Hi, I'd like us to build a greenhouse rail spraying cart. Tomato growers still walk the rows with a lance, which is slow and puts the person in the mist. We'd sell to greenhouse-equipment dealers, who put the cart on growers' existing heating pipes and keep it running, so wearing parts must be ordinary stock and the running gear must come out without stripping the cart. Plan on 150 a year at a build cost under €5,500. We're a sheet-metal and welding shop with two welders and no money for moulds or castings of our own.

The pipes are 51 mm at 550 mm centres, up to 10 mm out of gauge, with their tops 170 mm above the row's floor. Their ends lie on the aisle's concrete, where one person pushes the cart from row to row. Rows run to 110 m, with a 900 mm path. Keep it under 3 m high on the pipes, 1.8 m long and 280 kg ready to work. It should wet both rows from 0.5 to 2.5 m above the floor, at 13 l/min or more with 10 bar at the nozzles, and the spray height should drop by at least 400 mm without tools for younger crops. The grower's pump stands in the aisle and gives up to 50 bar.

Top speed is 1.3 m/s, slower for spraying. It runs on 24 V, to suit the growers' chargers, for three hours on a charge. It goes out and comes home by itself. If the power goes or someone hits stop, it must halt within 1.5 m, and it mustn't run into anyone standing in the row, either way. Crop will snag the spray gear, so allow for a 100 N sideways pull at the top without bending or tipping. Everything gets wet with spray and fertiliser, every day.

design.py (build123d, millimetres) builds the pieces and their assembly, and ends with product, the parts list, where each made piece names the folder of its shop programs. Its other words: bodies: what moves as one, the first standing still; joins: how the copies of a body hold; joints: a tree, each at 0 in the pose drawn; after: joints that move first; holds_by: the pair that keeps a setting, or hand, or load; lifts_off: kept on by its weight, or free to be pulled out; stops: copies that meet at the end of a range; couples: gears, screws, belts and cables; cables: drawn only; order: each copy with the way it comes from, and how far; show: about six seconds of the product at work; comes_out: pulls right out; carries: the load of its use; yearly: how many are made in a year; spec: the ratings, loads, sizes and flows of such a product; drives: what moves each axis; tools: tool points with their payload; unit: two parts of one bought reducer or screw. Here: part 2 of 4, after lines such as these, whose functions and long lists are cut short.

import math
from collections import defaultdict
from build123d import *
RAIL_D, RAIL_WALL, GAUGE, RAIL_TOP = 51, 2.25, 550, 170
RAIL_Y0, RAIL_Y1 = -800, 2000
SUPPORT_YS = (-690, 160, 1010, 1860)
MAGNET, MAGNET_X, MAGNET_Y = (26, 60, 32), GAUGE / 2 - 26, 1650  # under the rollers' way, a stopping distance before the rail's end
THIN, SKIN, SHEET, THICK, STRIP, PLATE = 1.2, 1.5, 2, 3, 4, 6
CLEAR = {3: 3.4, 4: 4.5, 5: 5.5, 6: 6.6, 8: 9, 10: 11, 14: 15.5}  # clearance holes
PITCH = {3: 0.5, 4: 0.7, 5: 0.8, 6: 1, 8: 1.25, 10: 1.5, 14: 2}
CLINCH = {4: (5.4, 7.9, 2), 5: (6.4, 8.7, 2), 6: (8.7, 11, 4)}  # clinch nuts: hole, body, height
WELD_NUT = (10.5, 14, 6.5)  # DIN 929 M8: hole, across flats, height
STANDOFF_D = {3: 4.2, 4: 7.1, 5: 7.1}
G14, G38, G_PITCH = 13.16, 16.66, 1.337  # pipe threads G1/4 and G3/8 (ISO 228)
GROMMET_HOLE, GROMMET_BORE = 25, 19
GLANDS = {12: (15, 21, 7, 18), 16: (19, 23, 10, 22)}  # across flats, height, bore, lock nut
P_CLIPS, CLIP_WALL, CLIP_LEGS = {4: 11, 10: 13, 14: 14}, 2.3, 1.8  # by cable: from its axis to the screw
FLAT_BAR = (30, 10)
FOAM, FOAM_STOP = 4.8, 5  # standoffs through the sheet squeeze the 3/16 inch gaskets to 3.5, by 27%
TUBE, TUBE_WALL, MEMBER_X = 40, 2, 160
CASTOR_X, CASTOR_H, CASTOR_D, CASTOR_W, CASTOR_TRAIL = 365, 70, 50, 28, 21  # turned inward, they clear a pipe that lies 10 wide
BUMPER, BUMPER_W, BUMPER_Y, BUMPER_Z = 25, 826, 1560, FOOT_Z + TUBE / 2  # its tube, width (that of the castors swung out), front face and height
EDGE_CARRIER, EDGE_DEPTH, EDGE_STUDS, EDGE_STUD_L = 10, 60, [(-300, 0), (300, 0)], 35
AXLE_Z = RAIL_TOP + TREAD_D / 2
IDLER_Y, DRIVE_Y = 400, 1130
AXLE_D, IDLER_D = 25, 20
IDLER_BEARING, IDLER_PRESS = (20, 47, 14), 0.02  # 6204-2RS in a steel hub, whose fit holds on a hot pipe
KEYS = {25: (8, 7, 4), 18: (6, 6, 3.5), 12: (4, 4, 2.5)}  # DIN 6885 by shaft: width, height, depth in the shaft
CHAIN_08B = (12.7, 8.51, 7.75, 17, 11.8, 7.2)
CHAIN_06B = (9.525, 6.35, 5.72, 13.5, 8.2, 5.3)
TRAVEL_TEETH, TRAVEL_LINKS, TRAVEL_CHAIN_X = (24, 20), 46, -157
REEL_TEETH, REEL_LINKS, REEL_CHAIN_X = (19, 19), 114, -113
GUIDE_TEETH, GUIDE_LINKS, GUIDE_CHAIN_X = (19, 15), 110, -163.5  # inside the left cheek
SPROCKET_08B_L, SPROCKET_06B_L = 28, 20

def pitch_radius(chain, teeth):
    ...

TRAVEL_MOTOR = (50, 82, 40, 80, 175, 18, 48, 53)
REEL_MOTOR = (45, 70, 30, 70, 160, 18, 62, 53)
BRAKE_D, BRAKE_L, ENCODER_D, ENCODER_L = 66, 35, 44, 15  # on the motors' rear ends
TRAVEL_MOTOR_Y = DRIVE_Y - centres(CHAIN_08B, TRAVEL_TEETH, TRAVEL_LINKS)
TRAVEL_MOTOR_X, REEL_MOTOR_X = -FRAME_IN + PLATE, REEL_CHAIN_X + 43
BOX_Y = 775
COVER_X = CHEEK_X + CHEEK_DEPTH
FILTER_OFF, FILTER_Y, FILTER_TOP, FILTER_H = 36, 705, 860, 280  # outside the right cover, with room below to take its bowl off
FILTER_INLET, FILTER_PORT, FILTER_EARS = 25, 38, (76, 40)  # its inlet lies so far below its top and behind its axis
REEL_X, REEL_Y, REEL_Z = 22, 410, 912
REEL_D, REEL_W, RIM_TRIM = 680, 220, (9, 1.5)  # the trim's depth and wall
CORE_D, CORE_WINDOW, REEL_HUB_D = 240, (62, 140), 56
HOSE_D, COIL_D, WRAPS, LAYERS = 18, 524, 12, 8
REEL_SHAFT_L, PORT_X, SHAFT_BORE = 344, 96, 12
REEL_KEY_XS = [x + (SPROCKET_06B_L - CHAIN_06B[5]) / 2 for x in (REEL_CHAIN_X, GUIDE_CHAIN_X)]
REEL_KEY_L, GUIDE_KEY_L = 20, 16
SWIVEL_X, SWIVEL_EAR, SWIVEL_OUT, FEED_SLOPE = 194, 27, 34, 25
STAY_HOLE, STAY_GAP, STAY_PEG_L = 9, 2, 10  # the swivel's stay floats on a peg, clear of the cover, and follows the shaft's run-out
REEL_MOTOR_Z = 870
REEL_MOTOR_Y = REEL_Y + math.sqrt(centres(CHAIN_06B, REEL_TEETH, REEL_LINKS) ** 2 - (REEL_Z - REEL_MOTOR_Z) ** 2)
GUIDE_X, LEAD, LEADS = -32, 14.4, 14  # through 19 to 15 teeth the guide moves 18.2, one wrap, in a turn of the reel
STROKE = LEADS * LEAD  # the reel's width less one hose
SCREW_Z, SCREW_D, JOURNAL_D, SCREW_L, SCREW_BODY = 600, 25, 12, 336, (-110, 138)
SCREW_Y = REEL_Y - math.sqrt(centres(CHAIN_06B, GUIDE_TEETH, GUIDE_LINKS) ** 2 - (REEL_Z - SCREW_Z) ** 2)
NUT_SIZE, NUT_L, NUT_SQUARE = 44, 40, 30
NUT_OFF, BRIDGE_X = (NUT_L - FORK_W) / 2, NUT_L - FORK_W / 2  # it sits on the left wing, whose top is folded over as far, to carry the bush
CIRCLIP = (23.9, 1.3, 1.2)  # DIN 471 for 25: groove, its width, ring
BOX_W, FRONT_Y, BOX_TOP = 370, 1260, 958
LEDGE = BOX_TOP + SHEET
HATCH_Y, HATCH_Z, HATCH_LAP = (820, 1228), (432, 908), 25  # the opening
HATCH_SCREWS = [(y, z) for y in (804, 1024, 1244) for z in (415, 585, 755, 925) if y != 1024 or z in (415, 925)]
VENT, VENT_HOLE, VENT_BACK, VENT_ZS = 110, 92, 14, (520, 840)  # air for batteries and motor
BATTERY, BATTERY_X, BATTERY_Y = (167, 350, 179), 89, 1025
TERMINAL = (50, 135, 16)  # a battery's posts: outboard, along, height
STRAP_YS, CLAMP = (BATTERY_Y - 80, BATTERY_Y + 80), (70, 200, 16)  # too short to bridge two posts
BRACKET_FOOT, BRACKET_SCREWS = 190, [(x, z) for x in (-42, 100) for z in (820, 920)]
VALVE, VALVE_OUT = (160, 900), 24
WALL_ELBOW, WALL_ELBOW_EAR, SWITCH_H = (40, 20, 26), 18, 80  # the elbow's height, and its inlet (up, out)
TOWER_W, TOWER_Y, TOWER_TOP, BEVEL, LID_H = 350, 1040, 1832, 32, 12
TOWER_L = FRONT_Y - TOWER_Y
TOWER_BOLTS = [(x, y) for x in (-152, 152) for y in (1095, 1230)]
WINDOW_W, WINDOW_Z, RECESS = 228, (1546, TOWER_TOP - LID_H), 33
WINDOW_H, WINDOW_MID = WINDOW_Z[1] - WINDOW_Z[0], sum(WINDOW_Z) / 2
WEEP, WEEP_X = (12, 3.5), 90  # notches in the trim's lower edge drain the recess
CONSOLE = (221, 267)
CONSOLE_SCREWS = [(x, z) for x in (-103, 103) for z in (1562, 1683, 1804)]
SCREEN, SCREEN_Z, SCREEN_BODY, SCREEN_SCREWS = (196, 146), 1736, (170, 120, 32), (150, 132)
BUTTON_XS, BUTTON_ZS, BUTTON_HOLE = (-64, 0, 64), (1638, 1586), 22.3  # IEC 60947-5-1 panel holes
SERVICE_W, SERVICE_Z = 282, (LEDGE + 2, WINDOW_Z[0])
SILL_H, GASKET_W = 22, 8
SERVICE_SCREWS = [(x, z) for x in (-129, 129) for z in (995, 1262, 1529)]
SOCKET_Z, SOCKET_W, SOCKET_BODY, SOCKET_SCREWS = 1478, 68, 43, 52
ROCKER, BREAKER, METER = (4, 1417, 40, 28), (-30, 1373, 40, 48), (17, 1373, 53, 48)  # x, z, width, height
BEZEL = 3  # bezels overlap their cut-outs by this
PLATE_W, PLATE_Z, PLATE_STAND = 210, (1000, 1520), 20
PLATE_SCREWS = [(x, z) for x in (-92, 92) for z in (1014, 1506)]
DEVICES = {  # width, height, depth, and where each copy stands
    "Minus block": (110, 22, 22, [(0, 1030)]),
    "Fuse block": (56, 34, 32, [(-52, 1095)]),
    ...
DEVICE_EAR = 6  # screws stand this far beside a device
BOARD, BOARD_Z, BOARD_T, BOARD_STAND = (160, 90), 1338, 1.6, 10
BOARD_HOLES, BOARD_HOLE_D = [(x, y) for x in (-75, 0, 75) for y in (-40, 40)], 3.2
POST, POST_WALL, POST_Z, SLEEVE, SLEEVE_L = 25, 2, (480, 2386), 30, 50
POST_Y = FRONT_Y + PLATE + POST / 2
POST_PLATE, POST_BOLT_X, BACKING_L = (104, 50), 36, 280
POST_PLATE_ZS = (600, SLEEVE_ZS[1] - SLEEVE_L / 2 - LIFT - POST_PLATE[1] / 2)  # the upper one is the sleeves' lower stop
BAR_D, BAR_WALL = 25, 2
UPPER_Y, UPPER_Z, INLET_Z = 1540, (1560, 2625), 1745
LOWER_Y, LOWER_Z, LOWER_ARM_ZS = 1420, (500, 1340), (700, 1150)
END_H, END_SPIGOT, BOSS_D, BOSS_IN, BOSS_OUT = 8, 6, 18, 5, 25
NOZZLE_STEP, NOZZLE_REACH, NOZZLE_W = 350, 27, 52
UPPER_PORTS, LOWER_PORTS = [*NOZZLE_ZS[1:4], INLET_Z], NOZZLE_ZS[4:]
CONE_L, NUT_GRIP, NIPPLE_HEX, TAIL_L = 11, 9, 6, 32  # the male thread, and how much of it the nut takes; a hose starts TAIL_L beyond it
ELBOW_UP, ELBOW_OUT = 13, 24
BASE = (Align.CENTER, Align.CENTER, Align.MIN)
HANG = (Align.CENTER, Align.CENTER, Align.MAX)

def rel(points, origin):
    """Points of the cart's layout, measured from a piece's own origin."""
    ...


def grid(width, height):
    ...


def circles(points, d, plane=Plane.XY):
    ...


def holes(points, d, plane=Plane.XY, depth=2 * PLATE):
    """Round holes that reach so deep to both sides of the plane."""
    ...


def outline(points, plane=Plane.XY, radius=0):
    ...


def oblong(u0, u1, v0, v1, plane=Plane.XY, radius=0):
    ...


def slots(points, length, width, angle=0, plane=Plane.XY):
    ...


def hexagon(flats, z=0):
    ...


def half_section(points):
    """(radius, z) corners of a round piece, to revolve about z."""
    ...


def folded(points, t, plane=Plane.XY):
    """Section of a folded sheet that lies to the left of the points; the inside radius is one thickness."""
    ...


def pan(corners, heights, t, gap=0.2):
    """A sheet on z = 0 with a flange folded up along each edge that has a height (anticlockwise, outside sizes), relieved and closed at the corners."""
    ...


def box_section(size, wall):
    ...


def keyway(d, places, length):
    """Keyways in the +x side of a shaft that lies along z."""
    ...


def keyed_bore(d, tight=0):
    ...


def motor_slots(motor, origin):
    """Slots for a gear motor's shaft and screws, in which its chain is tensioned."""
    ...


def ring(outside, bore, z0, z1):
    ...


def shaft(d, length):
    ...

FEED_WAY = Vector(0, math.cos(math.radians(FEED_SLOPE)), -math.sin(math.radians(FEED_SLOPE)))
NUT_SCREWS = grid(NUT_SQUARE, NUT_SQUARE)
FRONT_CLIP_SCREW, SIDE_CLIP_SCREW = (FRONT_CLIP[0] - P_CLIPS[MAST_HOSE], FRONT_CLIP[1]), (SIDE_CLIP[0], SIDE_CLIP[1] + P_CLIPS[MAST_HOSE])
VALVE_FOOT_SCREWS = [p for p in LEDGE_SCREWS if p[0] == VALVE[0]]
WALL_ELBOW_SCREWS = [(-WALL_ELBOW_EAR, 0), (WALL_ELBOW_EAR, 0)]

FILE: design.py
def make_valve_foot():
    (_, rear), (_, front) = screws = rel(VALVE_FOOT_SCREWS, VALVE)
    half, narrow = BOX_W / 2 - VALVE[0], VALVE[0] - SERVICE_W / 2 - 2  # the service panel comes off past it
    with BuildPart() as foot:
        extrude(outline([(-half, rear - 15), (half, rear - 15), (half, front + 15), (-narrow, front + 15), (-narrow, 40), (-half, 20)], radius=6), amount=PLATE)
        holes(screws, CLEAR[6])
        holes(WALL_ELBOW_SCREWS, 5)  # tapped M5
    return foot.part


HATCH_MID, HATCH_OPENING = (sum(HATCH_Y) / 2, sum(HATCH_Z) / 2), (HATCH_Y[1] - HATCH_Y[0], HATCH_Z[1] - HATCH_Z[0])


def make_hatch():
    with BuildPart() as hatch:
        extrude(centred(*[size + 2 * HATCH_LAP for size in HATCH_OPENING], 8), amount=SKIN)
        holes(rel(HATCH_SCREWS, HATCH_MID), CLEAR[5])
        for z in VENT_ZS:
            extrude(Pos(0, z - HATCH_MID[1]) * centred(VENT_HOLE, VENT_HOLE), amount=SKIN, mode=Mode.SUBTRACT)
    return hatch.part


def make_battery_clamp():
    width, length, lip = CLAMP
    with BuildPart() as clamp:
        extrude(folded([(-width / 2, lip), (-width / 2, 0), (width / 2, 0), (width / 2, lip)], SHEET, Plane.XZ), amount=length / 2, both=True)
        holes([(0, y - BATTERY_Y) for y in STRAP_YS], CLEAR[6])
    return clamp.part


REAR_WALL_IN = BOX_Y + SKIN + STRIP
BRACKET_ORIGIN = (REEL_MOTOR_X - STRIP, REAR_WALL_IN, REEL_MOTOR_Z)


def make_motor_bracket():
    x, y, z = BRACKET_ORIGIN
    with BuildPart() as bracket:
        extrude(folded([(0, REEL_MOTOR_Y - y + 45), (0, 0), (BRACKET_FOOT, 0)], STRIP), amount=66, both=True)
        for cut in motor_slots(REEL_MOTOR, (REEL_MOTOR_Y - y, 0)):
            extrude(Plane.YZ * cut, amount=STRIP, mode=Mode.SUBTRACT)
        holes(rel(BRACKET_SCREWS, (x, z)), CLINCH[6][0], Plane.XZ)
    return bracket.part


# ---------------------------------------------------------------- tower

def tower_plan(inset=0):
    """The tower's corners from the rear right one round the front; y from its rear face."""
    half, bevel = TOWER_W / 2 - inset, BEVEL - inset * (2 - math.sqrt(2))
    right = [(half - bevel, inset), (half, inset + bevel), (half, TOWER_L - inset)]
    return right + [(-x, y) for x, y in right[::-1]]


def make_tower_shell():
    front = Plane.XZ.offset(-TOWER_L)
    with BuildPart() as shell:
        extrude(folded([(WINDOW_W / 2, 0), *tower_plan(), (-WINDOW_W / 2, 0)], SKIN), amount=TOWER_TOP - 2 * SKIN - LEDGE)
        holes(rel(SERVICE_SCREWS, (0, LEDGE)), STANDOFF_D[5], Plane.XZ, 2 * SKIN)
        holes(rel(PLATE_SCREWS, (0, LEDGE)), STANDOFF_D[5], front, 2 * SKIN)
        holes([(x, POST_PLATE_ZS[1] - LEDGE) for x in (-POST_BOLT_X, POST_BOLT_X)], CLEAR[8], front, 2 * SKIN)
        holes(rel([SIDE_CLIP_SCREW], (TOWER_Y, LEDGE)), CLINCH[5][0], Plane.YZ.offset(TOWER_W / 2), 2 * SKIN)
    return shell.part


def make_tower_sill():  # the gasket's land above and below the service opening
    with BuildPart() as sill:
        extrude(centred(WINDOW_W, SILL_H), amount=SKIN)
    return sill.part


def make_tower_foot():
    with BuildPart() as foot:
        extrude(outline(tower_plan(SKIN), radius=3), amount=THICK)
        extrude(oblong(-125, 125, 25, TOWER_L - 25, radius=15), amount=THICK, mode=Mode.SUBTRACT)
        holes(rel(TOWER_BOLTS, (0, TOWER_Y)), CLEAR[8])
    return foot.part


def make_tower_lid():
    half = TOWER_W / 2 + SKIN
    with BuildPart() as lid:
        add(mirror(pan([(-half, -SKIN), (half, -SKIN), (half, TOWER_L + SKIN), (-half, TOWER_L + SKIN)], [LID_H] * 4, SKIN), Plane.XY, mode=Mode.PRIVATE))
    return lid.part


CONSOLE_OPENING = (182, 250)


def centred(width, height, radius=0, z=0):
    return oblong(-width / 2, width / 2, -height / 2, height / 2, Plane.XY.offset(z), radius)


def make_console_tray():
    u, v = WINDOW_W / 2, WINDOW_H / 2
    with BuildPart() as tray:
        add(pan([(-u, -v), (u, -v), (u, v), (-u, v)], [RECESS] * 4, SKIN))
        extrude(centred(*CONSOLE_OPENING, 4), amount=SKIN, mode=Mode.SUBTRACT)
        holes(rel(CONSOLE_SCREWS, (0, WINDOW_MID)), STANDOFF_D[4])
    return tray.part


def make_window_trim():
    with BuildPart() as trim:
        extrude(centred(WINDOW_W + 4, WINDOW_H - 1, 3), amount=SHEET)
        extrude(centred(WINDOW_W - 8, WINDOW_H - 13, 2), amount=SHEET, mode=Mode.SUBTRACT)
        for x in (-WEEP_X, WEEP_X):
            extrude(Pos(x, (1 - WINDOW_H) / 2) * centred(WEEP[0], 2 * WEEP[1], 1), amount=SHEET, mode=Mode.SUBTRACT)
    return trim.part


def make_control_plate():
    origin, screen = (0, WINDOW_MID), SCREEN_Z - WINDOW_MID
    with BuildPart() as plate:
        extrude(centred(*CONSOLE, 4), amount=SKIN)
        extrude(Pos(0, screen) * centred(SCREEN_BODY[0] + 1, SCREEN_BODY[1] + 1), amount=SKIN, mode=Mode.SUBTRACT)
        holes(rel(grid(*SCREEN_SCREWS), (0, -screen)), CLEAR[3])
        holes(rel([(x, z) for x in BUTTON_XS for z in BUTTON_ZS], origin), BUTTON_HOLE)
        holes(rel(CONSOLE_SCREWS, origin), CLEAR[4])
    return plate.part


SERVICE_H, SERVICE_MID = SERVICE_Z[1] - SERVICE_Z[0], sum(SERVICE_Z) / 2
SOCKET_POINTS = rel(grid(SOCKET_SCREWS, SOCKET_SCREWS), (0, -SOCKET_Z))


def make_service_panel():
    origin = (0, SERVICE_MID)
    with BuildPart() as panel:
        extrude(centred(SERVICE_W, SERVICE_H, 3), amount=SKIN)
        holes(rel(SERVICE_SCREWS, origin), CLEAR[5])
        holes(rel([(0, SOCKET_Z)], origin), SOCKET_BODY + 1)
        holes(rel(SOCKET_POINTS, origin), CLINCH[4][0])
        for x, z, width, height in (ROCKER, BREAKER, METER):
            extrude(Pos(x, z - SERVICE_MID) * centred(width - 2 * BEZEL, height - 2 * BEZEL), amount=SKIN, mode=Mode.SUBTRACT)
    return panel.part


def gasket(width, height):
    """A foam frame round an opening, at its free thickness."""
    with BuildPart(mode=Mode.PRIVATE) as frame:
        extrude(centred(width + 2 * GASKET_W, height + 2 * GASKET_W, 4), amount=FOAM)
        extrude(centred(width, height, 4), amount=FOAM, mode=Mode.SUBTRACT)
    return frame.part


def make_console_gasket():
    return gasket(*CONSOLE_OPENING)


def make_service_gasket():
    return gasket(WINDOW_W + 2, SERVICE_H - SILL_H)


def make_hatch_gasket():
    return gasket(*HATCH_OPENING)


PLATE_MID = sum(PLATE_Z) / 2
DEVICE_SCREWS = {name: [(x + way * (w / 2 + DEVICE_EAR), z) for x, z in spots for way in (-1, 1)] for name, (w, _, _, spots) in DEVICES.items()}
BOARD_POINTS = rel(BOARD_HOLES, (0, -BOARD_Z))


def make_electrical_plate():
    origin = (0, PLATE_MID)
    with BuildPart() as plate:
        extrude(centred(PLATE_W, PLATE_Z[1] - PLATE_Z[0], 5), amount=SHEET)
        holes(rel(PLATE_SCREWS, origin), CLEAR[5])
        holes(rel(sum(DEVICE_SCREWS.values(), []), origin), CLINCH[4][0])
        holes(rel(BOARD_POINTS, origin), STANDOFF_D[3])
    return plate.part


def make_interface_board():
    with BuildPart() as board:
        extrude(centred(*BOARD), amount=BOARD_T)
        holes(BOARD_HOLES, BOARD_HOLE_D)
    return board.part


# ---------------------------------------------------------------- mast

def make_post():
    with BuildPart() as post:
        extrude(box_section(POST, POST_WALL), amount=POST_Z[1] - POST_Z[0])
    return post.part


def make_post_plate():
    with BuildPart() as plate:
        extrude(centred(*POST_PLATE, 6), amount=PLATE)
        holes([(-POST_BOLT_X, 0), (POST_BOLT_X, 0)], CLEAR[8])
    return plate.part


def make_post_plug():
    size = POST - 2 * POST_WALL - 0.4
    with BuildPart() as plug:
        extrude(centred(size, size, POST_WALL), amount=PLATE)
        holes([(0, 0)], 6)  # tapped M6
    return plug.part


def make_post_cap():
    with BuildPart() as cap:
        extrude(centred(SLEEVE, SLEEVE, 4), amount=THICK)
        holes([(0, 0)], CLEAR[6])
    return cap.part


def make_sleeve():
    with BuildPart() as sleeve:
        extrude(box_section(SLEEVE, POST_WALL), amount=SLEEVE_L / 2, both=True)
        holes([(0, 0)], WELD_NUT[0], Plane.YZ.offset(SLEEVE / 2), 2 * SKIN)
    return sleeve.part


def arm(length):
    with BuildPart(mode=Mode.PRIVATE) as piece:
        extrude(centred(*FLAT_BAR), amount=length)
    return piece.part


LONG_ARM_L, SHORT_ARM_L = UPPER_Y - BAR_D / 2 - POST_Y - SLEEVE / 2, LOWER_Y - BAR_D / 2 - POST_Y - POST / 2


def make_long_arm():
    return arm(LONG_ARM_L)


def make_short_arm():
    return arm(SHORT_ARM_L)


def spray_bar(span, ports):
    with BuildPart(mode=Mode.PRIVATE) as bar:
        add(ring(BAR_D, BAR_D - 2 * BAR_WALL, 0, span[1] - span[0]))
        extrude(circles([(0, z - span[0]) for z in ports], BOSS_D, Plane.XZ), amount=BAR_D, mode=Mode.SUBTRACT)
    return bar.part


def make_upper_bar():
    return spray_bar(UPPER_Z, UPPER_PORTS)


def make_lower_bar():
    return spray_bar(LOWER_Z, LOWER_PORTS)


SPIGOT_R = BAR_D / 2 - BAR_WALL - 0.1
END_OUTSIDE = [(SPIGOT_R - 0.5, -END_SPIGOT), (SPIGOT_R, 0.5 - END_SPIGOT), (SPIGOT_R, 0), (BAR_D / 2, 0), (BAR_D / 2, END_H)]
BOSS_L = BOSS_OUT - BOSS_IN
BOSS_OUTSIDE = [(BOSS_D / 2 - 0.55, -BOSS_L), (BOSS_D / 2 - 0.05, 0.5 - BOSS_L), (BOSS_D / 2 - 0.05, 0)]


def port(outside):
    """A welded port, tapped right through G1/4."""
    with BuildPart(mode=Mode.PRIVATE) as piece:
        revolve(half_section(outside + [(G14 / 2, outside[-1][1]), (G14 / 2, outside[0][1])]), Axis.Z)
    return piece.part


def make_bar_end():
    return port(END_OUTSIDE)


def make_port_boss():
    return port(BOSS_OUTSIDE)


# ---------------------------------------------------------------- bought: fasteners

def thread(male, d, pitch, start, end):
    return {"male": male, "d": d, "pitch": pitch, "from": list(start), "to": list(end)}


def axial(male, d, pitch, z0, z1):
    return thread(male, d, pitch, (0, 0, z0), (0, 0, z1))


def shank(d, length):
    return [(0, -length), (d / 2 - 0.12 * d, -length), (d / 2, 0.12 * d - length), (d / 2, 0)]


BUTTON_HEADS = {3: (5.7, 1.65, 2), 4: (7.6, 2.2, 2.5), 5: (9.5, 2.75, 3), 6: (10.5, 3.3, 4), 8: (14, 4.4, 5)}  # ISO 7380: head, height, key
FLANGED = {8: (13, 18, 8), 10: (15, 22, 9.5), 14: (21, 29.9, 14)}  # DIN 6921 and 6923: across flats, flange, height
HEX_HEADS, WASHERS = {6: (10, 4), 14: (21, 8.8)}, {6: (12, 6.4, 0, 1.6), 14: (28, 15, 0, 2.5)}  # ISO 4017: across flats, height; ISO 7089


def make_button_screw(d, length):
    head, height, key = BUTTON_HEADS[d]
    with BuildPart() as screw:
        revolve(half_section(shank(d, length) + [(head / 2, 0), (head / 2, 0.15 * height), (0.45 * head, 0.4 * height), (0.34 * head, 0.75 * height), (0.2 * head, height), (0, height)]), Axis.Z)
        extrude(hexagon(key, height), amount=-0.6 * height, mode=Mode.SUBTRACT)
    return screw.part


def make_flange_nut(d, bore=True):
    flats, flange, height = FLANGED[d]
    with BuildPart() as nut:
        revolve(half_section([(0, 0), (flange / 2, 0), (flange / 2, 1.2), (flats / 2, 2.5), (0, 2.5)]), Axis.Z)
        extrude(hexagon(flats - 0.1), amount=height)
        if bore:
            Hole(d / 2)
    return nut.part


def make_flange_bolt(d, length):
    with BuildPart() as bolt:
        add(make_flange_nut(d, bore=False))
        revolve(half_section(shank(d, length) + [(0, 0)]), Axis.Z)
    return bolt.part


def make_hex_bolt(d, length):
    flats, height = HEX_HEADS[d]
    with BuildPart() as bolt:
        extrude(hexagon(flats), amount=height)
        revolve(half_section(shank(d, length) + [(0, 0)]), Axis.Z)
    return bolt.part


def make_tapping_screw():
    with BuildPart() as screw:
        revolve(half_section([(0, -9.5), (0.4, -9.5), (2.1, -6.1), (2.1, 0), (4, 0), (4, 2), (2.6, 3.5), (0, 3.5)]), Axis.Z)
    return screw.part


def make_lock_nut():
    with BuildPart() as nut:
        extrude(hexagon(10), amount=5.2)
        Cylinder(4.5, 7, align=BASE)  # its nylon ring
        Hole(3)
    return nut.part


def make_circlip():
    groove, _, t = CIRCLIP
    with BuildPart() as clip:
        with BuildSketch():
            with Locations((0, 0.6)):
                Circle(groove / 2 + 2.4)
            with Locations((0, -groove / 2 - 1)):
                RectangleRounded(12.2, 6, 1.5)  # its lugs
                Rectangle(4.2, 8, mode=Mode.SUBTRACT)
            Circle(groove / 2, mode=Mode.SUBTRACT)
            with Locations((-4.1, -groove / 2 - 1.8), (4.1, -groove / 2 - 1.8)):
                Circle(1, mode=Mode.SUBTRACT)
        extrude(amount=t)
    return clip.part


def make_set_screw(d, length):
    with BuildPart() as screw:
        revolve(half_section(shank(d, length) + [(0, 0)]), Axis.Z)
        extrude(hexagon(d / 2), amount=-d / 2, mode=Mode.SUBTRACT)
    return screw.part


def make_nut(d, flats, height):
    with BuildPart() as nut:
        extrude(hexagon(flats), amount=height)
        Hole(d / 2)
    return nut.part


def make_clinch_nut(d):
    hole, body, height = CLINCH[d]
    with BuildPart() as nut:
        revolve(half_section([(d / 2, -0.9), (hole / 2, -0.9), (hole / 2, 0), (body / 2, 0), (body / 2, height), (d / 2, height)]), Axis.Z)
    return nut.part


def make_weld_nut():
    hole, flats, height = WELD_NUT
    with BuildPart() as nut:
        extrude(hexagon(flats), amount=height)
        Cylinder(hole / 2 - 0.1, 0.9, align=HANG)  # its pilot
        Hole(4)
    return nut.part


def make_standoff(d, length):
    return ring(STANDOFF_D[d], d, 0, length)


def make_rod(d, length):
    with BuildPart() as rod:
        revolve(half_section(shank(d, length) + [(0, 0)]), Axis.Z)
    return rod.part


def make_key(d, length):
    width, height, _ = KEYS[d]
    with BuildPart() as key:
        extrude(slots([(0, 0)], length, width), amount=height)
    return key.part


def make_grommet():
    r, bore = GROMMET_HOLE / 2, GROMMET_BORE / 2
    with BuildPart() as grommet:
        revolve(half_section([(bore, 2), (r + 3, 2), (r + 3, 0), (r, 0), (r, -SHEET), (r + 0.8, -SHEET), (r - 0.5, -SHEET - 3), (bore, -SHEET - 3)]), Axis.Z)
    return grommet.part


def make_gland(d):
    flats, height, bore, _ = GLANDS[d]
    with BuildPart() as gland:
        revolve(half_section([(0, -7), (d / 2, -7), (d / 2, 0), (0.48 * flats, 0), (0.48 * flats, 0.75 * height), (bore / 2 + 1.5, height), (0, height)]), Axis.Z)
        for z, tall in ((1, 4), (6, 0.35 * height)):  # body and dome nut
            extrude(hexagon(flats, z), amount=tall)
        Hole(bore / 2)
    return gland.part


def make_p_clip(d):
    r, screw = d / 2 + CLIP_WALL, P_CLIPS[d]
    with BuildPart() as clip:
        extrude(oblong(0, screw + 6, -6, 6), amount=CLIP_LEGS)
        extrude(circles([(0, r)], 2 * r - 0.2, Plane.XZ), amount=7.2, both=True)
        holes([(0, r)], d, Plane.XZ)
        holes([(screw, 0)], 5.3, depth=CLIP_LEGS)
    return clip.part


def make_rim_trim():
    r, (depth, wall) = REEL_D / 2, RIM_TRIM
    with BuildPart() as trim:
        add(ring(REEL_D, REEL_D - 2 * depth, -wall, SHEET + wall))
        Cylinder(r - wall, SHEET, align=BASE, mode=Mode.SUBTRACT)
    return trim.part


def make_tube_plug(size):
    inside = size - 2 * TUBE_WALL
    with BuildPart() as plug:
        extrude(centred(size, size, 2 * TUBE_WALL), amount=3)
        extrude(centred(inside - 2, inside - 2, TUBE_WALL), amount=-11)
        for z in (-4, -8):  # its ribs
            extrude(centred(inside + 0.08, inside + 0.08, TUBE_WALL, z), amount=-1.2)
        extrude(centred(inside - 5, inside - 5, 1), amount=-11, mode=Mode.SUBTRACT)
    return plug.part


THUMB_L = 11


def make_thumb_screw():
    with BuildPart() as screw:
        revolve(half_section(shank(8, THUMB_L) + [(9, 0), (9, 6), (0, 6)]), Axis.Z)
        with PolarLocations(9.6, 12):
            Cylinder(1.4, 6, align=BASE, mode=Mode.SUBTRACT)
    return screw.part


# ---------------------------------------------------------------- bought: bearings and drives

def make_bearing_housing(unit):
    length, width, spacing, hole, flange, hub, _, _, inner = unit
    with BuildPart() as housing:
        with BuildSketch():
            Ellipse(spacing / 2 + 4, width / 2)
            SlotOverall(length, length - spacing)
        extrude(amount=flange)
        revolve(half_section([(0, flange), (0.46 * width, flange), (0.44 * width, hub), (0.36 * width, hub), (0.36 * width, hub - 2), (0, hub - 2)]), Axis.Z)
        Hole(inner / 2 + 0.05)
        Cylinder(0.36 * width, 2, align=BASE, mode=Mode.SUBTRACT)
        holes([(-spacing / 2, 0), (spacing / 2, 0)], hole, depth=flange)
    return housing.part


def make_bearing_ring(unit):
    *_, height, bore, inner = unit
    with BuildPart() as piece:
        add(ring(inner, bore, 1.5, height))
        with Locations((0, 0, height - 4)):
            with PolarLocations(inner / 2, 2, 60, 120, endpoint=True):
                Cylinder(0.12 * bore, 1.6, rotation=(0, 90, 0), mode=Mode.SUBTRACT)  # its grub screws
    return piece.part


def make_idler_bearing_inner():
    return ring(28.6, IDLER_BEARING[0], 0, IDLER_BEARING[2])


def make_idler_bearing_outer():
    return ring(IDLER_BEARING[1], 28.8, 0, IDLER_BEARING[2])


def toothed_wheel(chain, teeth):
    """A sprocket's outline; a gap points along +x."""
    r, seat = pitch_radius(chain, teeth), 0.51 * chain[1]
    with BuildSketch(Plane.XY.offset(-chain[5] / 2), mode=Mode.PRIVATE) as wheel:
        Circle(r + 0.22 * chain[0])
        with PolarLocations(r, teeth):
            Circle(seat, mode=Mode.SUBTRACT)
            Polygon((-0.45 * seat, -0.85 * seat), (seat, -1.6 * seat), (seat, 1.6 * seat), (-0.45 * seat, 0.85 * seat), align=None, mode=Mode.SUBTRACT)
    return wheel.sketch


# Sprockets: chain, teeth, bore, hub, length, set screw, its place along the hub
SPROCKETS = {
    "Axle sprocket": (CHAIN_08B, TRAVEL_TEETH[0], AXLE_D, 60, SPROCKET_08B_L, 6, 15),
    "Motor sprocket": (CHAIN_08B, TRAVEL_TEETH[1], TRAVEL_MOTOR[5], 50, SPROCKET_08B_L, 6, 15),
    "Reel sprocket": (CHAIN_06B, REEL_TEETH[0], AXLE_D, 45, SPROCKET_06B_L, 5, 11),
    "Guide sprocket": (CHAIN_06B, GUIDE_TEETH[1], JOURNAL_D, 34, SPROCKET_06B_L, 5, 11),
}
LIMITER = (CHAIN_06B, REEL_TEETH[1], REEL_MOTOR[5], 46, 0, 5, -14)
SET_SCREW_L = {5: 8, 6: 12}


def set_screw_hole(sprocket):
    *_, hub, _, d, z = sprocket
    extrude(circles([(0, z)], d, Plane.XZ), amount=-hub, mode=Mode.SUBTRACT)


def set_screw_thread(sprocket):
    _, _, bore, hub, _, d, z = sprocket
    return [thread(False, d, PITCH[d], (0, hub / 2, z), (0, bore / 2, z))]


def make_sprocket(name):
    chain, teeth, bore, hub, length, *_ = SPROCKETS[name]
    with BuildPart() as sprocket:
        extrude(toothed_wheel(chain, teeth), amount=chain[5])
        Cylinder(hub / 2, length - chain[5] / 2, align=BASE)
        extrude(keyed_bore(bore), amount=length, both=True, mode=Mode.SUBTRACT)
        set_screw_hole(SPROCKETS[name])
    return sprocket.part


def make_limiter_hub():
    half, r = CHAIN_06B[5] / 2, LIMITER[3] / 2
    with BuildPart() as hub:  # hub, friction linings, disc springs and adjusting nut
        revolve(half_section([(0, -22), (r, -22), (r, -half), (15, -half), (15, half), (r, half), (r, 7), (17, 9), (0, 9)]), Axis.Z)
        extrude(hexagon(32, 9), amount=9)
        extrude(keyed_bore(LIMITER[2]), amount=25, both=True, mode=Mode.SUBTRACT)
        set_screw_hole(LIMITER)
    return hub.part


def make_limiter_sprocket():
    with BuildPart() as sprocket:
        extrude(toothed_wheel(CHAIN_06B, LIMITER[1]), amount=CHAIN_06B[5])
        Hole(15)
    return sprocket.part


class ChainDrive:
    """A chain in a plane across x. The first sprocket's key points up; key is the way that the second one's points."""

    def __init__(self, chain, teeth, links, x, first, second):
        self.chain, self.first, self.second = chain, Vector(x, *first), Vector(x, *second)
        self.plane = Plane(self.first, x_dir=self.second - self.first, z_dir=(1, 0, 0))
        (n1, n2), span = teeth, (self.second - self.first).length
        r1, r2 = pitch_radius(chain, n1), pitch_radius(chain, n2)
        lean = math.asin((r1 - r2) / span)
        top, wrap = math.pi / 2 - lean, n2 * (0.5 - lean / math.pi)
        run = (links - wrap - n1 * (0.5 + lean / math.pi)) / 2
        up = math.atan2(self.plane.y_dir.Z, self.plane.x_dir.Z)
        on_first = lambda a: Vector(r1 * math.cos(a), r1 * math.sin(a))
        on_second = lambda a: Vector(span + r2 * math.cos(a), r2 * math.sin(a))
        self.pins = []
        for k in range(links):
            s = k + (top - up) * n1 / math.tau % 1
            if s < run:
                self.pins.append(on_first(top) + (on_second(top) - on_first(top)) * (s / run))
            elif s < run + wrap:
                self.pins.append(on_second(top - (s - run) * math.tau / n2))
                self.key = (self.plane.from_local_coords(self.pins[-1]) - self.second).normalized()
            elif s < 2 * run + wrap:
                self.pins.append(on_second(-top) + (on_first(-top) - on_second(-top)) * ((s - run - wrap) / run))
            else:
                self.pins.append(on_first(-top - (s - 2 * run - wrap) * math.tau / n1))


TRAVEL_DRIVE = ChainDrive(CHAIN_08B, TRAVEL_TEETH, TRAVEL_LINKS, TRAVEL_CHAIN_X, (DRIVE_Y, AXLE_Z), (TRAVEL_MOTOR_Y, AXLE_Z))
REEL_DRIVE = ChainDrive(CHAIN_06B, REEL_TEETH, REEL_LINKS, REEL_CHAIN_X, (REEL_Y, REEL_Z), (REEL_MOTOR_Y, REEL_MOTOR_Z))
GUIDE_DRIVE = ChainDrive(CHAIN_06B, GUIDE_TEETH, GUIDE_LINKS, GUIDE_CHAIN_X, (REEL_Y, REEL_Z), (SCREW_Y, SCREW_Z))


def make_chain(drive):
    _, roller, inside, width, height, _ = drive.chain
    pins = drive.pins
    outs = [(after - before).normalized().rotate(Axis.Z, 90) * (0.36 * height) for before, after in zip(pins[-1:] + pins, pins[1:] + pins[:1])]
    with BuildSketch(mode=Mode.PRIVATE) as plates:
        add(outline([p + out for p, out in zip(pins, outs)][::-1]))
        add(outline([p - out for p, out in zip(pins, outs)][::-1]), mode=Mode.SUBTRACT)
        add(circles(pins, height))
    with BuildPart() as chain:
        extrude([Pos(0, 0, z) * face for z in (inside / 2, -width / 2) for face in plates.faces()], amount=(width - inside) / 2, dir=(0, 0, 1))
        extrude(circles(pins, roller, Plane.XY.offset(-inside / 2)), amount=inside)
    return chain.part


def motor_lead(motor):
    """Where a gear motor's cable leaves it."""
    half, depth, worm, d, length, *_ = motor
    return (half + length - 55, worm + d / 2 + 8, -depth / 2)


def encoder_lead(motor):
    half, depth, worm, _, length, *_ = motor
    return (half + length + BRAKE_L + ENCODER_L / 2, worm + ENCODER_D / 2, -depth / 2)


def make_gear_motor(motor, encoder=False):
    half, depth, worm, d, length, out, _, square = motor
    can = Plane.YZ.shift_origin((0, worm, -depth / 2))
    with BuildPart() as case:
        extrude(oblong(-half, half, -half, worm + d / 2 - 6, radius=10), amount=-depth)
        with Locations(can.offset(half)):
            Box(d, d, 12, align=BASE)
            Cylinder(d / 2 - 1, length - 25, align=BASE)
        with Locations(can.offset(half + length - 75)):  # brush end
            Cylinder(d / 2, 75, align=BASE)
        with Locations(can.offset(half + length)):  # the spring brake under its cover
            Cylinder(BRAKE_D / 2, BRAKE_L, align=BASE)
            if encoder:
                Cylinder(ENCODER_D / 2, BRAKE_L + ENCODER_L, align=BASE)
        if not encoder:  # the lever that frees the brake, to push the cart without power
            extrude(circles([(half + length + BRAKE_L / 2, -depth / 2)], 8, Plane.XZ.offset(-worm)), amount=BRAKE_D + 10)
        extrude(circles([motor_lead(motor)[::2]], 14, Plane.XZ.offset(-worm)), amount=-d / 2 - 8)
        for z in (0.25, 0.5, 0.75):  # cooling ribs
            extrude(oblong(-half - 1, half - 12, -half - 1, 4 - half, Plane.XY.offset(-z * depth - 4)), amount=8, mode=Mode.SUBTRACT)
        Cylinder(out / 2 + 0.05, depth - 8, align=HANG, mode=Mode.SUBTRACT)
        with Locations((0, 0, -depth / 2)):
            Cylinder(out + 0.2, 20.2, mode=Mode.SUBTRACT)  # the gear wheel's room
        holes(grid(square, square), 6, depth=12)
    return case.part


def motor_threads(motor):
    return [thread(False, 6, 1, (x, y, 0), (x, y, -12)) for x, y in grid(motor[7], motor[7])]


def fitted_key(d, z0, z1):
    width, height, depth = KEYS[d]
    extrude(slots([(0, (z0 + z1) / 2)], z1 - z0, width, 90, Plane.YZ.offset(d / 2 - depth)), amount=height)


def make_motor_shaft(motor):
    _, depth, _, _, _, d, length, _ = motor
    with BuildPart() as piece:
        revolve(half_section([(0, 10 - depth), (d / 2, 10 - depth), (d / 2, -depth / 2 - 10), (d, -depth / 2 - 10), (d, 10 - depth / 2), (d / 2, 10 - depth / 2), (d / 2, length - 0.5), (d / 2 - 0.5, length), (0, length)]), Axis.Z)
        fitted_key(d, length - 28, length - 3)
    return piece.part


def make_guide_screw():
    (z0, z1), r = SCREW_BODY, SCREW_D / 2
    slant = math.degrees(math.atan(LEAD / 2 / SCREW_D))
    with BuildPart() as screw:
        with Locations((0, 0, z0)):
            Cylinder(r, z1 - z0, align=BASE)
        for k, (way, depth) in enumerate(((1, 2.4), (-1, 2.7))):  # its right-hand and left-hand groove
            with BuildPart(mode=Mode.PRIVATE) as groove:
                Cylinder(r + 3, 2.6, rotation=(way * slant, 0, 0))
                Cylinder(r - depth, LEAD, mode=Mode.SUBTRACT)
            add([Pos(0, 0, REEL_X + NUT_OFF - STROKE / 2 + (n + k / 2 + 0.25) * LEAD) * groove.part for n in range(LEADS)], mode=Mode.SUBTRACT)
        add(shaft(JOURNAL_D, SCREW_L))
        keyway(JOURNAL_D, REEL_KEY_XS[1:], GUIDE_KEY_L)
    return screw.part


def make_pawl_nut():
    with BuildPart() as nut:
        extrude(centred(NUT_SIZE, NUT_SIZE, 4), amount=NUT_L / 2, both=True)
        extrude(circles([(0, 0)], 22, Plane.YZ), amount=NUT_SIZE / 2 + 7)  # cap over the swivelling pawl
        Hole(SCREW_D / 2 + 0.05)
        holes(NUT_SCREWS, 5, Plane.XY.offset(-NUT_L / 2), 10)
    return nut.part


CASTOR_STEM, CASTOR_AXLE = 60, (-CASTOR_TRAIL, 0, CASTOR_D / 2 - CASTOR_H)


def make_castor_stem():
    with BuildPart() as stem:
        revolve(half_section([(0, CASTOR_STEM), (5, CASTOR_STEM), (5, 0), (19, 0), (19, -3), (16, -6), (4, -6), (4, -12.4), (6, -12.4), (5, -14), (0, -14)]), Axis.Z)
    return stem.part


def make_castor_fork():
    (x, _, z), half = CASTOR_AXLE, CASTOR_W / 2 + 4.5
    with BuildPart() as fork:
        extrude(folded([(half, z - 10), (half, -10), (-half, -10), (-half, z - 10)], SHEET, Plane.YZ), amount=CASTOR_D, both=True)
        extrude(outline([(x - 8, z - 8), (x + 6, z - 8), (20, -18), (20, -9), (-20, -9), (x - 8, z + 8)], Plane.XZ), amount=CASTOR_D, both=True, mode=Mode.INTERSECT)
        revolve(half_section([(0, -10), (20, -10), (18, -6.2), (0, -6.2)]), Axis.Z)
        Cylinder(4.1, 28, mode=Mode.SUBTRACT)
        extrude(circles([(x, z)], 6, Plane.XZ), amount=half, both=True)
        for way in (-1, 1):
            extrude(Plane((x, way * half, z), z_dir=(0, way, 0)) * hexagon(10), amount=4)
    return fork.part


def make_castor_wheel():
    r, w = CASTOR_D / 2, CASTOR_W / 2
    half = [(3.1, w + 2.3), (7, w + 2.3), (7, w - 5), (17, w - 5), (18, w), (r - 3, w), (r, w - 3)]
    with BuildPart() as wheel:
        revolve(outline(half + [(u, -v) for u, v in half[::-1]]), Axis.Y)
    return wheel.part


def make_pipe_rail():
    centre = RAIL_TOP - RAIL_D / 2
    with BuildPart() as rail:
        for y in SUPPORT_YS:
            extrude(oblong(-GAUGE / 2 - 45, GAUGE / 2 + 45, y - 20, y + 20), amount=8)
            for x in (-GAUGE / 2, GAUGE / 2):
                extrude(oblong(x - 19, x + 19, y - 8, y + 8), amount=centre - 12)
        pipes = [(-GAUGE / 2, centre), (GAUGE / 2, centre)]
        extrude(circles([Location(p, 90) for p in pipes], RAIL_D, Plane.XZ.offset(-RAIL_Y1)), amount=RAIL_Y1 - RAIL_Y0)
        holes(pipes, RAIL_D - 2 * RAIL_WALL, Plane.XZ, RAIL_Y1)
    return rail.part


def make_rail_magnet():
    """It clings to the pipe's lower inner side."""
    width, length, height = MAGNET
    with BuildPart() as magnet:
        extrude(oblong(-width / 2, width / 2, -height, 0, Plane.XZ, 3), amount=length / 2, both=True)
        holes([(GAUGE / 2 - MAGNET_X, 0)], RAIL_D, Plane.XZ, length)
    return magnet.part

# ---------------------------------------------------------------- bought: the liquid's way

WRAP = REEL_W / WRAPS


def make_hose_coil():
    r, edge = COIL_D / 2 - HOSE_D / 2, REEL_W / 2
    with BuildPart() as coil:
        with BuildSketch(Plane.XZ):
            with Locations((CORE_D / 2, 0)):
                Rectangle(r - CORE_D / 2 - 6, REEL_W, align=(Align.MIN, Align.CENTER))
            with Locations(*[(r, WRAP * (k + 0.5) - edge) for k in range(WRAPS)]):
                Circle(HOSE_D / 2 - 0.2)
            with Locations(*[(CORE_D / 2 + k * (COIL_D - CORE_D) / 2 / LAYERS, WRAP * (-1) ** k) for k in range(1, LAYERS)]):
                Rectangle(1, REEL_W, mode=Mode.SUBTRACT)  # the hose climbs from layer to layer at the flanges
        revolve(axis=Axis.Z)
    return coil.part


def make_hose_tail():
    """A swivel nut, and the ferrule that is crimped onto the hose; the nut turns on its tail, but is drawn as one with it"""
    start = TAIL_L - 20
    with BuildPart() as tail:
        extrude(hexagon(22, -NUT_GRIP), amount=NUT_GRIP + 6)
        revolve(half_section([(0, 0), (6, 0), (6, start), (9.5, start), (10.5, start + 1), (10.5, start + 4), (9.9, start + 5), (9.9, TAIL_L - 4), (10.5, TAIL_L - 3), (10.5, TAIL_L), (0, TAIL_L)]), Axis.Z)
        Cylinder(G38 / 2, NUT_GRIP, align=HANG, mode=Mode.SUBTRACT)
        Hole(4)
    return tail.part


NIPPLE_L = NIPPLE_HEX + CONE_L


def make_double_nipple():
    with BuildPart() as nipple:
        revolve(half_section([(0, -CONE_L), (G38 / 2, -CONE_L), (G38 / 2, NIPPLE_L), (0, NIPPLE_L)]), Axis.Z)
        extrude(hexagon(22), amount=NIPPLE_HEX)
        Hole(4)
    return nipple.part


def make_hose_elbow(up):
    with BuildPart() as elbow:
        revolve(half_section([(0, -7), (G14 / 2, -7), (G14 / 2, up), (0, up)]), Axis.Z)
        with Locations((0, 0, up)):
            Box(18, 18, 18)
        extrude(circles([(0, up)], G38, Plane.YZ), amount=ELBOW_OUT)
        extrude(circles([(0, up)], 8, Plane.YZ.offset(-4)), amount=ELBOW_OUT + 4, mode=Mode.SUBTRACT)
        Cylinder(3.9, 2 * up, mode=Mode.SUBTRACT)
    return elbow.part


def elbow_threads(up):
    return [axial(True, G14, G_PITCH, 1, -7), thread(True, G38, G_PITCH, (ELBOW_OUT - CONE_L, 0, up), (ELBOW_OUT, 0, up))]


def make_wall_elbow():
    height, up, out = WALL_ELBOW
    with BuildPart() as elbow:
        extrude(centred(24, 26, 4), amount=height)
        extrude(centred(2 * WALL_ELBOW_EAR + 12, 16, 4), amount=THICK)
        holes(WALL_ELBOW_SCREWS, CLEAR[5])
        extrude(circles([(0, up)], G38, Plane.XZ), amount=out)
        extrude(circles([(0, up)], 8, Plane.XZ), amount=out, mode=Mode.SUBTRACT)
        revolve(half_section([(0, up - 5), (5, up - 5), (5, height - 12), (G38 / 2, height - 12), (G38 / 2, height), (0, height)]), Axis.Z, mode=Mode.SUBTRACT)
    return elbow.part


def make_screw_plug():
    with BuildPart() as plug:
        Cylinder(G14 / 2, 10, align=HANG)
        extrude(hexagon(17), amount=7)
    return plug.part


def make_nozzle_head():
    """A brass twin head with two ribbed caps, each with a flat-fan tip. Its check valve keeps the bars full when the spray is off."""
    across, end = Plane.YZ.shift_origin((0, 0, NOZZLE_REACH)), NOZZLE_W / 2
    with BuildPart() as head:
        revolve(half_section([(0, -9), (G14 / 2, -9), (G14 / 2, 0), (6, 0), (6, NOZZLE_REACH), (0, NOZZLE_REACH)]), Axis.Z)
        extrude(hexagon(17), amount=7)
        with Locations(across):
            Sphere(11)
            Cylinder(7, 2 * end - 10)
            Cylinder(4.5, 2 * end)
        extrude(hexagon(12, NOZZLE_REACH + 7), amount=7)  # the cap of the check valve, which is drawn open
        for x in (11, 3 - end):
            with BuildSketch(across.offset(x)):
                Circle(10)
                with PolarLocations(10.3, 10):
                    Circle(1.2, mode=Mode.SUBTRACT)
            extrude(amount=end - 14)
        with Locations(across):
            Cylinder(3.2, 2 * end - 6, mode=Mode.SUBTRACT)
            Cylinder(0.6, 2 * end, mode=Mode.SUBTRACT)
        Cylinder(3, 2 * NOZZLE_REACH, mode=Mode.SUBTRACT)
    return head.part


SWIVEL_Z, SWIVEL_FACE = SWIVEL_X - REEL_SHAFT_L / 2, COVER_X + THIN + STAY_GAP - REEL_SHAFT_L / 2
SWIVEL_OUTLET = Plane((0, 0, SWIVEL_Z), x_dir=(0, 0, 1), z_dir=(FEED_WAY.Y, FEED_WAY.Z, 0))


def make_swivel_spindle():
    end = SWIVEL_Z + 11
    with BuildPart() as spindle:
        revolve(half_section([(0, -11), (G38 / 2, -11), (G38 / 2, 0), (11, 0), (11, 4.8), (9, 4.8), (9, end + 0.2), (0, end + 0.2)]), Axis.Z)
        extrude(hexagon(21, end + 0.2), amount=5)
        Cylinder(5, 2 * SWIVEL_Z + 10, mode=Mode.SUBTRACT)
        holes([(0, SWIVEL_Z)], 8, Plane.YZ, 10)
        holes([(0, SWIVEL_Z)], 7, Plane.XZ, 10)
    return spindle.part


def make_swivel_body():
    with BuildPart() as body:
        add(ring(34, 18.1, 5, SWIVEL_Z + 11))
        extrude(oblong(-SWIVEL_EAR - 8, -13, -8, 8, Plane.XY.offset(SWIVEL_FACE), 3), amount=4)  # its stay
        extrude(circles([(0, 0)], G38, SWIVEL_OUTLET.offset(12)), amount=SWIVEL_OUT - 12)
        with Locations((0, 0, SWIVEL_Z)):
            Cylinder(12, 10, mode=Mode.SUBTRACT)
        with Locations(SWIVEL_OUTLET):
            Cylinder(4, SWIVEL_OUT, align=BASE, mode=Mode.SUBTRACT)
        holes([(-SWIVEL_EAR, 0)], STAY_HOLE)
    return body.part


FILTER_HEAD, BOWL_THREAD = 50, (48, 2, 11)  # the head's height; the bowl's thread, its pitch and length


def make_filter():
    """The filter's head on its wall plate."""
    (d, _, grip), wall = BOWL_THREAD, Plane.YZ.offset(-FILTER_OFF).shift_origin((-FILTER_OFF, 0, -FILTER_INLET))
    inlet = Plane.XZ.shift_origin((0, 0, -FILTER_INLET))
    with BuildPart() as head:
        revolve(half_section([(0, 0), (24, 0), (30, -6), (30, -FILTER_HEAD), (0, -FILTER_HEAD)]), Axis.Z)
        extrude(wall * centred(FILTER_EARS[0] + 16, FILTER_EARS[1] + 16, 6), amount=THICK)
        extrude(wall * centred(30, 36, 4), amount=FILTER_OFF / 2)
        holes(grid(*FILTER_EARS), CLEAR[5], wall, THICK)
        extrude(circles([(0, 0)], 27, inlet), amount=FILTER_PORT)
        extrude(circles([(0, 0)], G38, inlet), amount=FILTER_PORT, mode=Mode.SUBTRACT)
        revolve(half_section([(0, 0), (G38 / 2, 0), (G38 / 2, -14), (20, -14), (20, grip - FILTER_HEAD), (d / 2, grip - FILTER_HEAD), (d / 2, -FILTER_HEAD), (0, -FILTER_HEAD)]), Axis.Z, mode=Mode.SUBTRACT)
    return head.part


def make_filter_bowl():  # its screen is left out
    (d, _, grip), low = BOWL_THREAD, FILTER_HEAD - FILTER_H
    outside = [(0, grip), (d / 2, grip), (d / 2, 0), (28, 0), (28, -142), (24, -150), (10, -154), (10, -166), (14, -170), (14, -192), (10, -196), (10, -206), (5, -206), (5, low), (0, low)]
    with BuildPart() as bowl:
        revolve(half_section(outside), Axis.Z)
        extrude(hexagon(57, -24), amount=18)
        extrude(circles([(0, -181)], 10, Plane.YZ), amount=24)  # the flushing valve and its handle
        extrude(oblong(-20, 20, -186, -176, Plane.YZ.offset(24), 3), amount=8)
        revolve(half_section([(0, grip), (20, grip), (20, -4), (24, -8), (24, -140), (0, -148)]), Axis.Z, mode=Mode.SUBTRACT)
    return bowl.part


def make_flow_switch():
    with BuildPart() as switch:
        extrude(hexagon(27), amount=SWITCH_H)
        extrude(circles([(0, 0)], G38, Plane.XY.offset(-10)), amount=SWITCH_H + 20)
        extrude(oblong(-28, -10, -9, 9, Plane.XY.offset(12), 2), amount=55)  # the reed contact's case
        Hole(5)
    return switch.part


VALVE_BODY, COIL_H = 44, 52


def make_valve_body():
    with BuildPart() as body:
        extrude(centred(36, 2 * VALVE_OUT - 4, 6), amount=VALVE_BODY)
        Cylinder(7, VALVE_BODY + COIL_H - 9, align=BASE)
        Cylinder(4, VALVE_BODY + COIL_H + 8, align=BASE)
        Cylinder(G38 / 2, 13, align=BASE, mode=Mode.SUBTRACT)
        Cylinder(5.5, VALVE_OUT + 7, align=BASE, mode=Mode.SUBTRACT)
        extrude(circles([(0, VALVE_OUT)], G38, Plane.XZ.offset(2 - VALVE_OUT)), amount=14, mode=Mode.SUBTRACT)
        extrude(circles([(0, VALVE_OUT)], 10, Plane.XZ), amount=-VALVE_OUT, mode=Mode.SUBTRACT)
    return body.part


def make_valve_coil():
    with BuildPart() as coil:
        extrude(centred(40, 44, 6), amount=COIL_H)
        extrude(oblong(-14, 14, 20, 48, Plane.XY.offset(18), 3), amount=28)  # its plug
        Cylinder(7.1, COIL_H - 8, align=BASE, mode=Mode.SUBTRACT)
        Hole(4.2)
    return coil.part


COUPLING_D, COUPLING_L = 30, 70


def make_hose_coupling():
    with BuildPart() as coupling:
        revolve(half_section([(4.5, 0), (11, 0), (11, 30), (COUPLING_D / 2, 32), (COUPLING_D / 2, COUPLING_L), (8, COUPLING_L), (8, 45), (4.5, 45)]), Axis.Z)
    return coupling.part


# ---------------------------------------------------------------- bought: electrics

def make_battery():
    width, length, height = BATTERY
    out, along, post = TERMINAL
    with BuildPart() as battery:
        extrude(centred(width, length, 6), amount=height)
        chamfer(battery.edges().group_by(Axis.Z)[0], 2)
        extrude(centred(width + 2, length + 2, 6, height - 24) - centred(width - 2, length - 2, 5, height - 24), amount=2, mode=Mode.SUBTRACT)  # the lid's seam
        with Locations((out, -along, height), (out, along, height)):
            Cylinder(10, post - 6, align=BASE)
            Cylinder(5.5, post, align=BASE)
    return battery.part


def make_terminal_boot():
    top = TERMINAL[2]
    with BuildPart() as boot:
        revolve(half_section([(9.7, 0), (12, 0), (12, top), (5.5, top + 8), (5.5, top + 14), (3.5, top + 14), (3.5, top + 7), (9.7, top - 1)]), Axis.Z)
    return boot.part


def make_louvre_vent():
    """Its louvres shed drips outward; the filter mat behind them is left out"""
    half, t = VENT_HOLE / 2 - 0.1, 5
    with BuildPart() as vent:
        extrude(centred(VENT, VENT, 5), amount=t)
        extrude(centred(2 * half, 2 * half), amount=-VENT_BACK)
        extrude(centred(2 * half - 4, 2 * half - 4), amount=-VENT_BACK, mode=Mode.SUBTRACT)
        for way in (-1, 1):
            extrude(outline([(way * (half - 0.5), -SKIN), (way * (half + 0.6), -SKIN), (way * half, -12), (way * (half - 0.5), -12)], Plane.XZ), amount=8, both=True)
        for v in range(-36, 37, 12):
            extrude(outline([(v, 0), (v - t, t), (v, t), (v + t, 0)], Plane.YZ), amount=half - 4, both=True, mode=Mode.SUBTRACT)
    return vent.part


def make_edge_carrier():
    with BuildPart() as carrier:
        extrude(centred(BUMPER_W, BUMPER), amount=EDGE_CARRIER)
        extrude(circles(EDGE_STUDS, 6), amount=-EDGE_STUD_L)
    return carrier.part


def make_edge_rubber():
    """A hollow profile round the contact strip, which is left out"""
    with BuildPart() as rubber:
        extrude(oblong(-BUMPER / 2, BUMPER / 2, EDGE_CARRIER, EDGE_DEPTH, Plane.YZ), amount=BUMPER_W / 2, both=True)
        fillet(rubber.edges().filter_by(Axis.X).group_by(Axis.Z)[-1], 10)
        extrude(oblong(3 - BUMPER / 2, BUMPER / 2 - 3, EDGE_CARRIER + 3, EDGE_DEPTH - 3, Plane.YZ, 7), amount=BUMPER_W / 2, both=True, mode=Mode.SUBTRACT)
    return rubber.part


SENSOR_L = 55


def make_sensor(d):
    with BuildPart() as sensor:
        revolve(half_section([(0, 0), (d / 2 - 1, 0), (d / 2 - 1, 2), (d / 2, 2), (d / 2, SENSOR_L - 8), (d / 2 - 1.5, SENSOR_L - 8), (3, SENSOR_L), (0, SENSOR_L)]), Axis.Z)
    return sensor.part


def make_device(name):
    """A case with two ears, and a row of screw terminals along its lower front edge."""
    width, height, depth, _ = DEVICES[name]
    ears = [(way * (width / 2 + DEVICE_EAR), 0) for way in (-1, 1)]
    with BuildPart() as device:
        extrude(centred(width, height, 2), amount=depth)
        extrude(centred(width + 4 * DEVICE_EAR - 2, 16, 3), amount=3)
        holes(ears, CLEAR[4])
        holes([(12 * k, 8 - height / 2) for k in range(-(width // 28), width // 28 + 1)], 6, Plane.XY.offset(depth), 1.5)
        if height > 100:  # cooling fins
            extrude(slots([(8 * k, 10) for k in range(-3, 4)], 70, 4, 90, Plane.XY.offset(depth)), amount=-12, mode=Mode.SUBTRACT)
    return device.part


SCREEN_T, GLASS = 6, (170, 114)


def make_screen_case():
    with BuildPart() as case:
        extrude(centred(*SCREEN, 5), amount=SCREEN_T)
        chamfer(case.edges().group_by(Axis.Z)[-1], 1.5)
        extrude(centred(*SCREEN_BODY[:2], 2), amount=-SCREEN_BODY[2])
        extrude(centred(GLASS[0] + 2.4, GLASS[1] + 2.4, 1, SCREEN_T), amount=-2, mode=Mode.SUBTRACT)
        holes(grid(*SCREEN_SCREWS), 3, depth=5)
    return case.part


def make_screen_glass():
    with BuildPart() as glass:
        extrude(centred(*GLASS, 1, SCREEN_T - 2), amount=1)
    return glass.part


BUTTON_BACK = 45


def make_button_body():
    with BuildPart() as body:
        revolve(half_section([(0, -22), (11, -22), (11, 0), (15, 0), (15, 6), (13.5, 10), (12, 10), (12, 3), (0, 3)]), Axis.Z)
        extrude(centred(17, 12, 1, -22), amount=22 - BUTTON_BACK)  # contact block
    return body.part


def make_button_cap():
    with BuildPart() as cap:
        revolve(half_section([(0, 3), (11.8, 3), (11.8, 11), (10.5, 12.5), (0, 12)]), Axis.Z)
    return cap.part


def make_selector_knob():
    with BuildPart() as knob:
        revolve(half_section([(0, 3), (11.8, 3), (11.8, 13), (0, 13)]), Axis.Z)
        extrude(centred(8, 28, 3, 12), amount=15)
    return knob.part


def make_stop_mushroom():
    with BuildPart() as head:
        revolve(half_section([(0, 3), (11.8, 3), (11.8, 17), (20, 19), (20, 26), (17, 30), (9, 32.5), (0, 33)]), Axis.Z)
    return head.part


SOCKET_BACK = 45


def make_socket_body():
    with BuildPart() as body:
        extrude(centred(SOCKET_W, SOCKET_W, 8), amount=5)
        Cylinder(SOCKET_BODY / 2, SOCKET_BACK, align=HANG)
        Cylinder(25, 26, align=BASE)
        with Locations((0, 0, 26)):
            Cylinder(20, 35, align=HANG, mode=Mode.SUBTRACT)
        with Locations((-9, 0, -9), (9, 0, -9)):
            Cylinder(2.5, 25, align=BASE)
        holes(grid(SOCKET_SCREWS, SOCKET_SCREWS), CLEAR[4])
    return body.part


def make_socket_lid():
    with BuildPart() as lid:
        revolve(half_section([(0, 26), (27, 26), (27, 31), (24, 34), (14, 34), (13, 33), (0, 33)]), Axis.Z)
        extrude(oblong(-14, 14, 25.2, 39, Plane.XY.offset(18), 3), amount=16)  # its hinge
    return lid.part


INSERT_BACK = {ROCKER: 25, BREAKER: 55, METER: 35}


def make_panel_insert(insert, window):
    """A snap-in case with a bezel; its window takes a rocker, a toggle or a display."""
    *_, width, height = insert
    u, v = width / 2 - BEZEL - 0.1, height / 2 - BEZEL - 0.1
    with BuildPart() as case:
        extrude(centred(width, height, 2), amount=4)
        extrude(oblong(-u, u, -v, v), amount=-INSERT_BACK[insert])
        for way in (-1, 1):
            extrude(outline([(way * (u - 0.5), -SKIN), (way * (u + 0.6), -SKIN), (way * u, -12), (way * (u - 0.5), -12)], Plane.XZ), amount=4, both=True)
        extrude(centred(*window, 1, 4), amount=-3, mode=Mode.SUBTRACT)
    return case.part


ROCKER_WINDOW, TOGGLE_WINDOW, DISPLAY_WINDOW = (24, 17), (18, 22), (40, 24)


def make_rocker():
    u, v = ROCKER_WINDOW[0] / 2 - 1, ROCKER_WINDOW[1] / 2 - 1
    with BuildPart() as rocker:
        extrude(outline([(-u, 1), (u, 1), (u, 9), (0, 5.5), (-u, 5)], Plane.XZ), amount=v, both=True)
    return rocker.part


def make_toggle():
    u, v = TOGGLE_WINDOW[0] / 2 - 1, TOGGLE_WINDOW[1] / 2 - 1
    with BuildPart() as toggle:
        extrude(outline([(-v, 1), (v, 1), (v, 13), (v - 5, 14), (0, 5), (-v, 3)], Plane.YZ), amount=u, both=True)
    return toggle.part


def make_display():
    with BuildPart() as display:
        extrude(centred(DISPLAY_WINDOW[0] - 2, DISPLAY_WINDOW[1] - 2, 1, 1), amount=2)
    return display.part


# ---------------------------------------------------------------- where each copy stands, in the order of assembly
# Screws without a locking nut go in with medium threadlocker. Pipe threads are made up with anaerobic sealant,
# in which nozzle heads and elbows are turned to their direction; neither is listed as a join
# The hoses come with their tails crimped on, whose swivel nuts seal dry on the fittings' cones.

X, Y, Z = Vector(1, 0, 0), Vector(0, 1, 0), Vector(0, 0, 1)
SIDES = (-1, 1)
places, bodies, joins = defaultdict(list), defaultdict(list, track=[]), []


def at(point, z=Z, x=None):
    return Plane(point, x_dir=x or (Y if abs(z.X) > 0.9 else X), z_dir=z).location


def copy(piece, place, body="cart"):
    places[piece].append(place)
    bodies[body].append(f"{piece}-{len(places[piece])}")
    return bodies[body][-1]


def join(how, others, piece):
    joins.extend([other, piece, how] for other in others)


class Group:
    """A sub-assembly: its copies and the steps that bring them together."""

    def __init__(self, name, body="cart"):
        self.name, self.body, self.steps = name, body, []

    def step(self, names, way=None, travel=40, **more):
        self.steps.append({"put": names, **({"from": list(way), "travel": travel} if way else {}), **more})
        return names

    def put(self, piece, place, way=None, travel=40, body=None, **more):
        return self.step([copy(piece, place, body or self.body)], way, travel, **more)[0]

    def put_all(self, piece, spots, way, travel=40):
        return self.step([copy(piece, place, self.body) for place in spots], way, travel)

    def put_unit(self, parts, way=None, travel=40):
        """The parts of one bought unit, each (piece, place, body)."""
        return self.step([copy(piece, place, body or self.body) for piece, place, body in parts], way, travel)

    def fasten(self, piece, points, way, travel=30):
        """Screws or nuts that seat at these points and come from this way."""
        return self.put_all(piece, [at(p, way) for p in points], way, travel)

    def clinch(self, d, points, way, sheet):
        join("press", self.fasten(f"Clinch nut M{d}", points, way, 8), sheet)

    def weld_nuts(self, points, way, sheet):
        join("weld", self.fasten("Weld nut M8", points, way, 8), sheet)  # projection welds

    def standoffs(self, size, points, way, sheet):
        join("press", self.put_all(f"Standoff {size}", [at(p, way) for p in points], -way), sheet)

    def glands(self, d, points, way):
        self.fasten(f"Gland M{d}", points, way)
        self.fasten(f"Gland nut M{d}", [Vector(p) - way * SHEET for p in points], -way, 15)

    def hex_bolts(self, d, length, points, way):
        self.fasten(f"Washer M{d}", points, way, 10)
        self.fasten(f"Hex bolt M{d}x{length}", [Vector(p) + way * WASHERS[d][3] for p in points], way, length + 15)

    def hose_tail(self, cone, **way):
        """Screws a hose's swivel nut onto the cone that ends at this plane."""
        self.put("Hose tail", cone.location, **way or {"way": cone.z_dir, "travel": 20})

    def nipple(self, point, way):
        """A double nipple in a port, and the hose on it; gives its cone."""
        self.fasten("Double nipple", [point], way, 20)
        cone = Plane(Vector(point) + way * NIPPLE_L, z_dir=way)
        self.hose_tail(cone)
        return cone

    def p_clip(self, d, point, way, toward, screw):
        self.put(f"Lined clip {d}", at(point, way, toward), way, 20)
        self.fasten(screw, [Vector(point) + toward * P_CLIPS[d] + way * CLIP_LEGS], way)

    def add(self, group, way=None, travel=100, **more):
        self.steps.append({"group": group.name, "steps": group.steps})
        self.step(["@" + group.name], way, travel, **more)

    def set_screw(self, sprocket, place, body=None):
        _, _, bore, _, _, d, z = sprocket
        plane = Plane(place)
        self.put(f"Set screw M{d}", at(plane.from_local_coords((0, bore / 2 + SET_SCREW_L[d], z)), plane.y_dir, X), plane.y_dir, 25, body)

    def sprocket(self, name, centre, hub, key, way, travel, body=None):
        place = at(centre, hub, key)
        self.put(name, place, way, travel, body)
        self.set_screw(SPROCKETS[name], place, body)


def on_x(x, points):
    return [(x, y, z) for y, z in points]


def on_y(y, points):
    return [(x, y, z) for x, z in points]


def on_z(z, points):
    return [(x, y, z) for x, y in points]
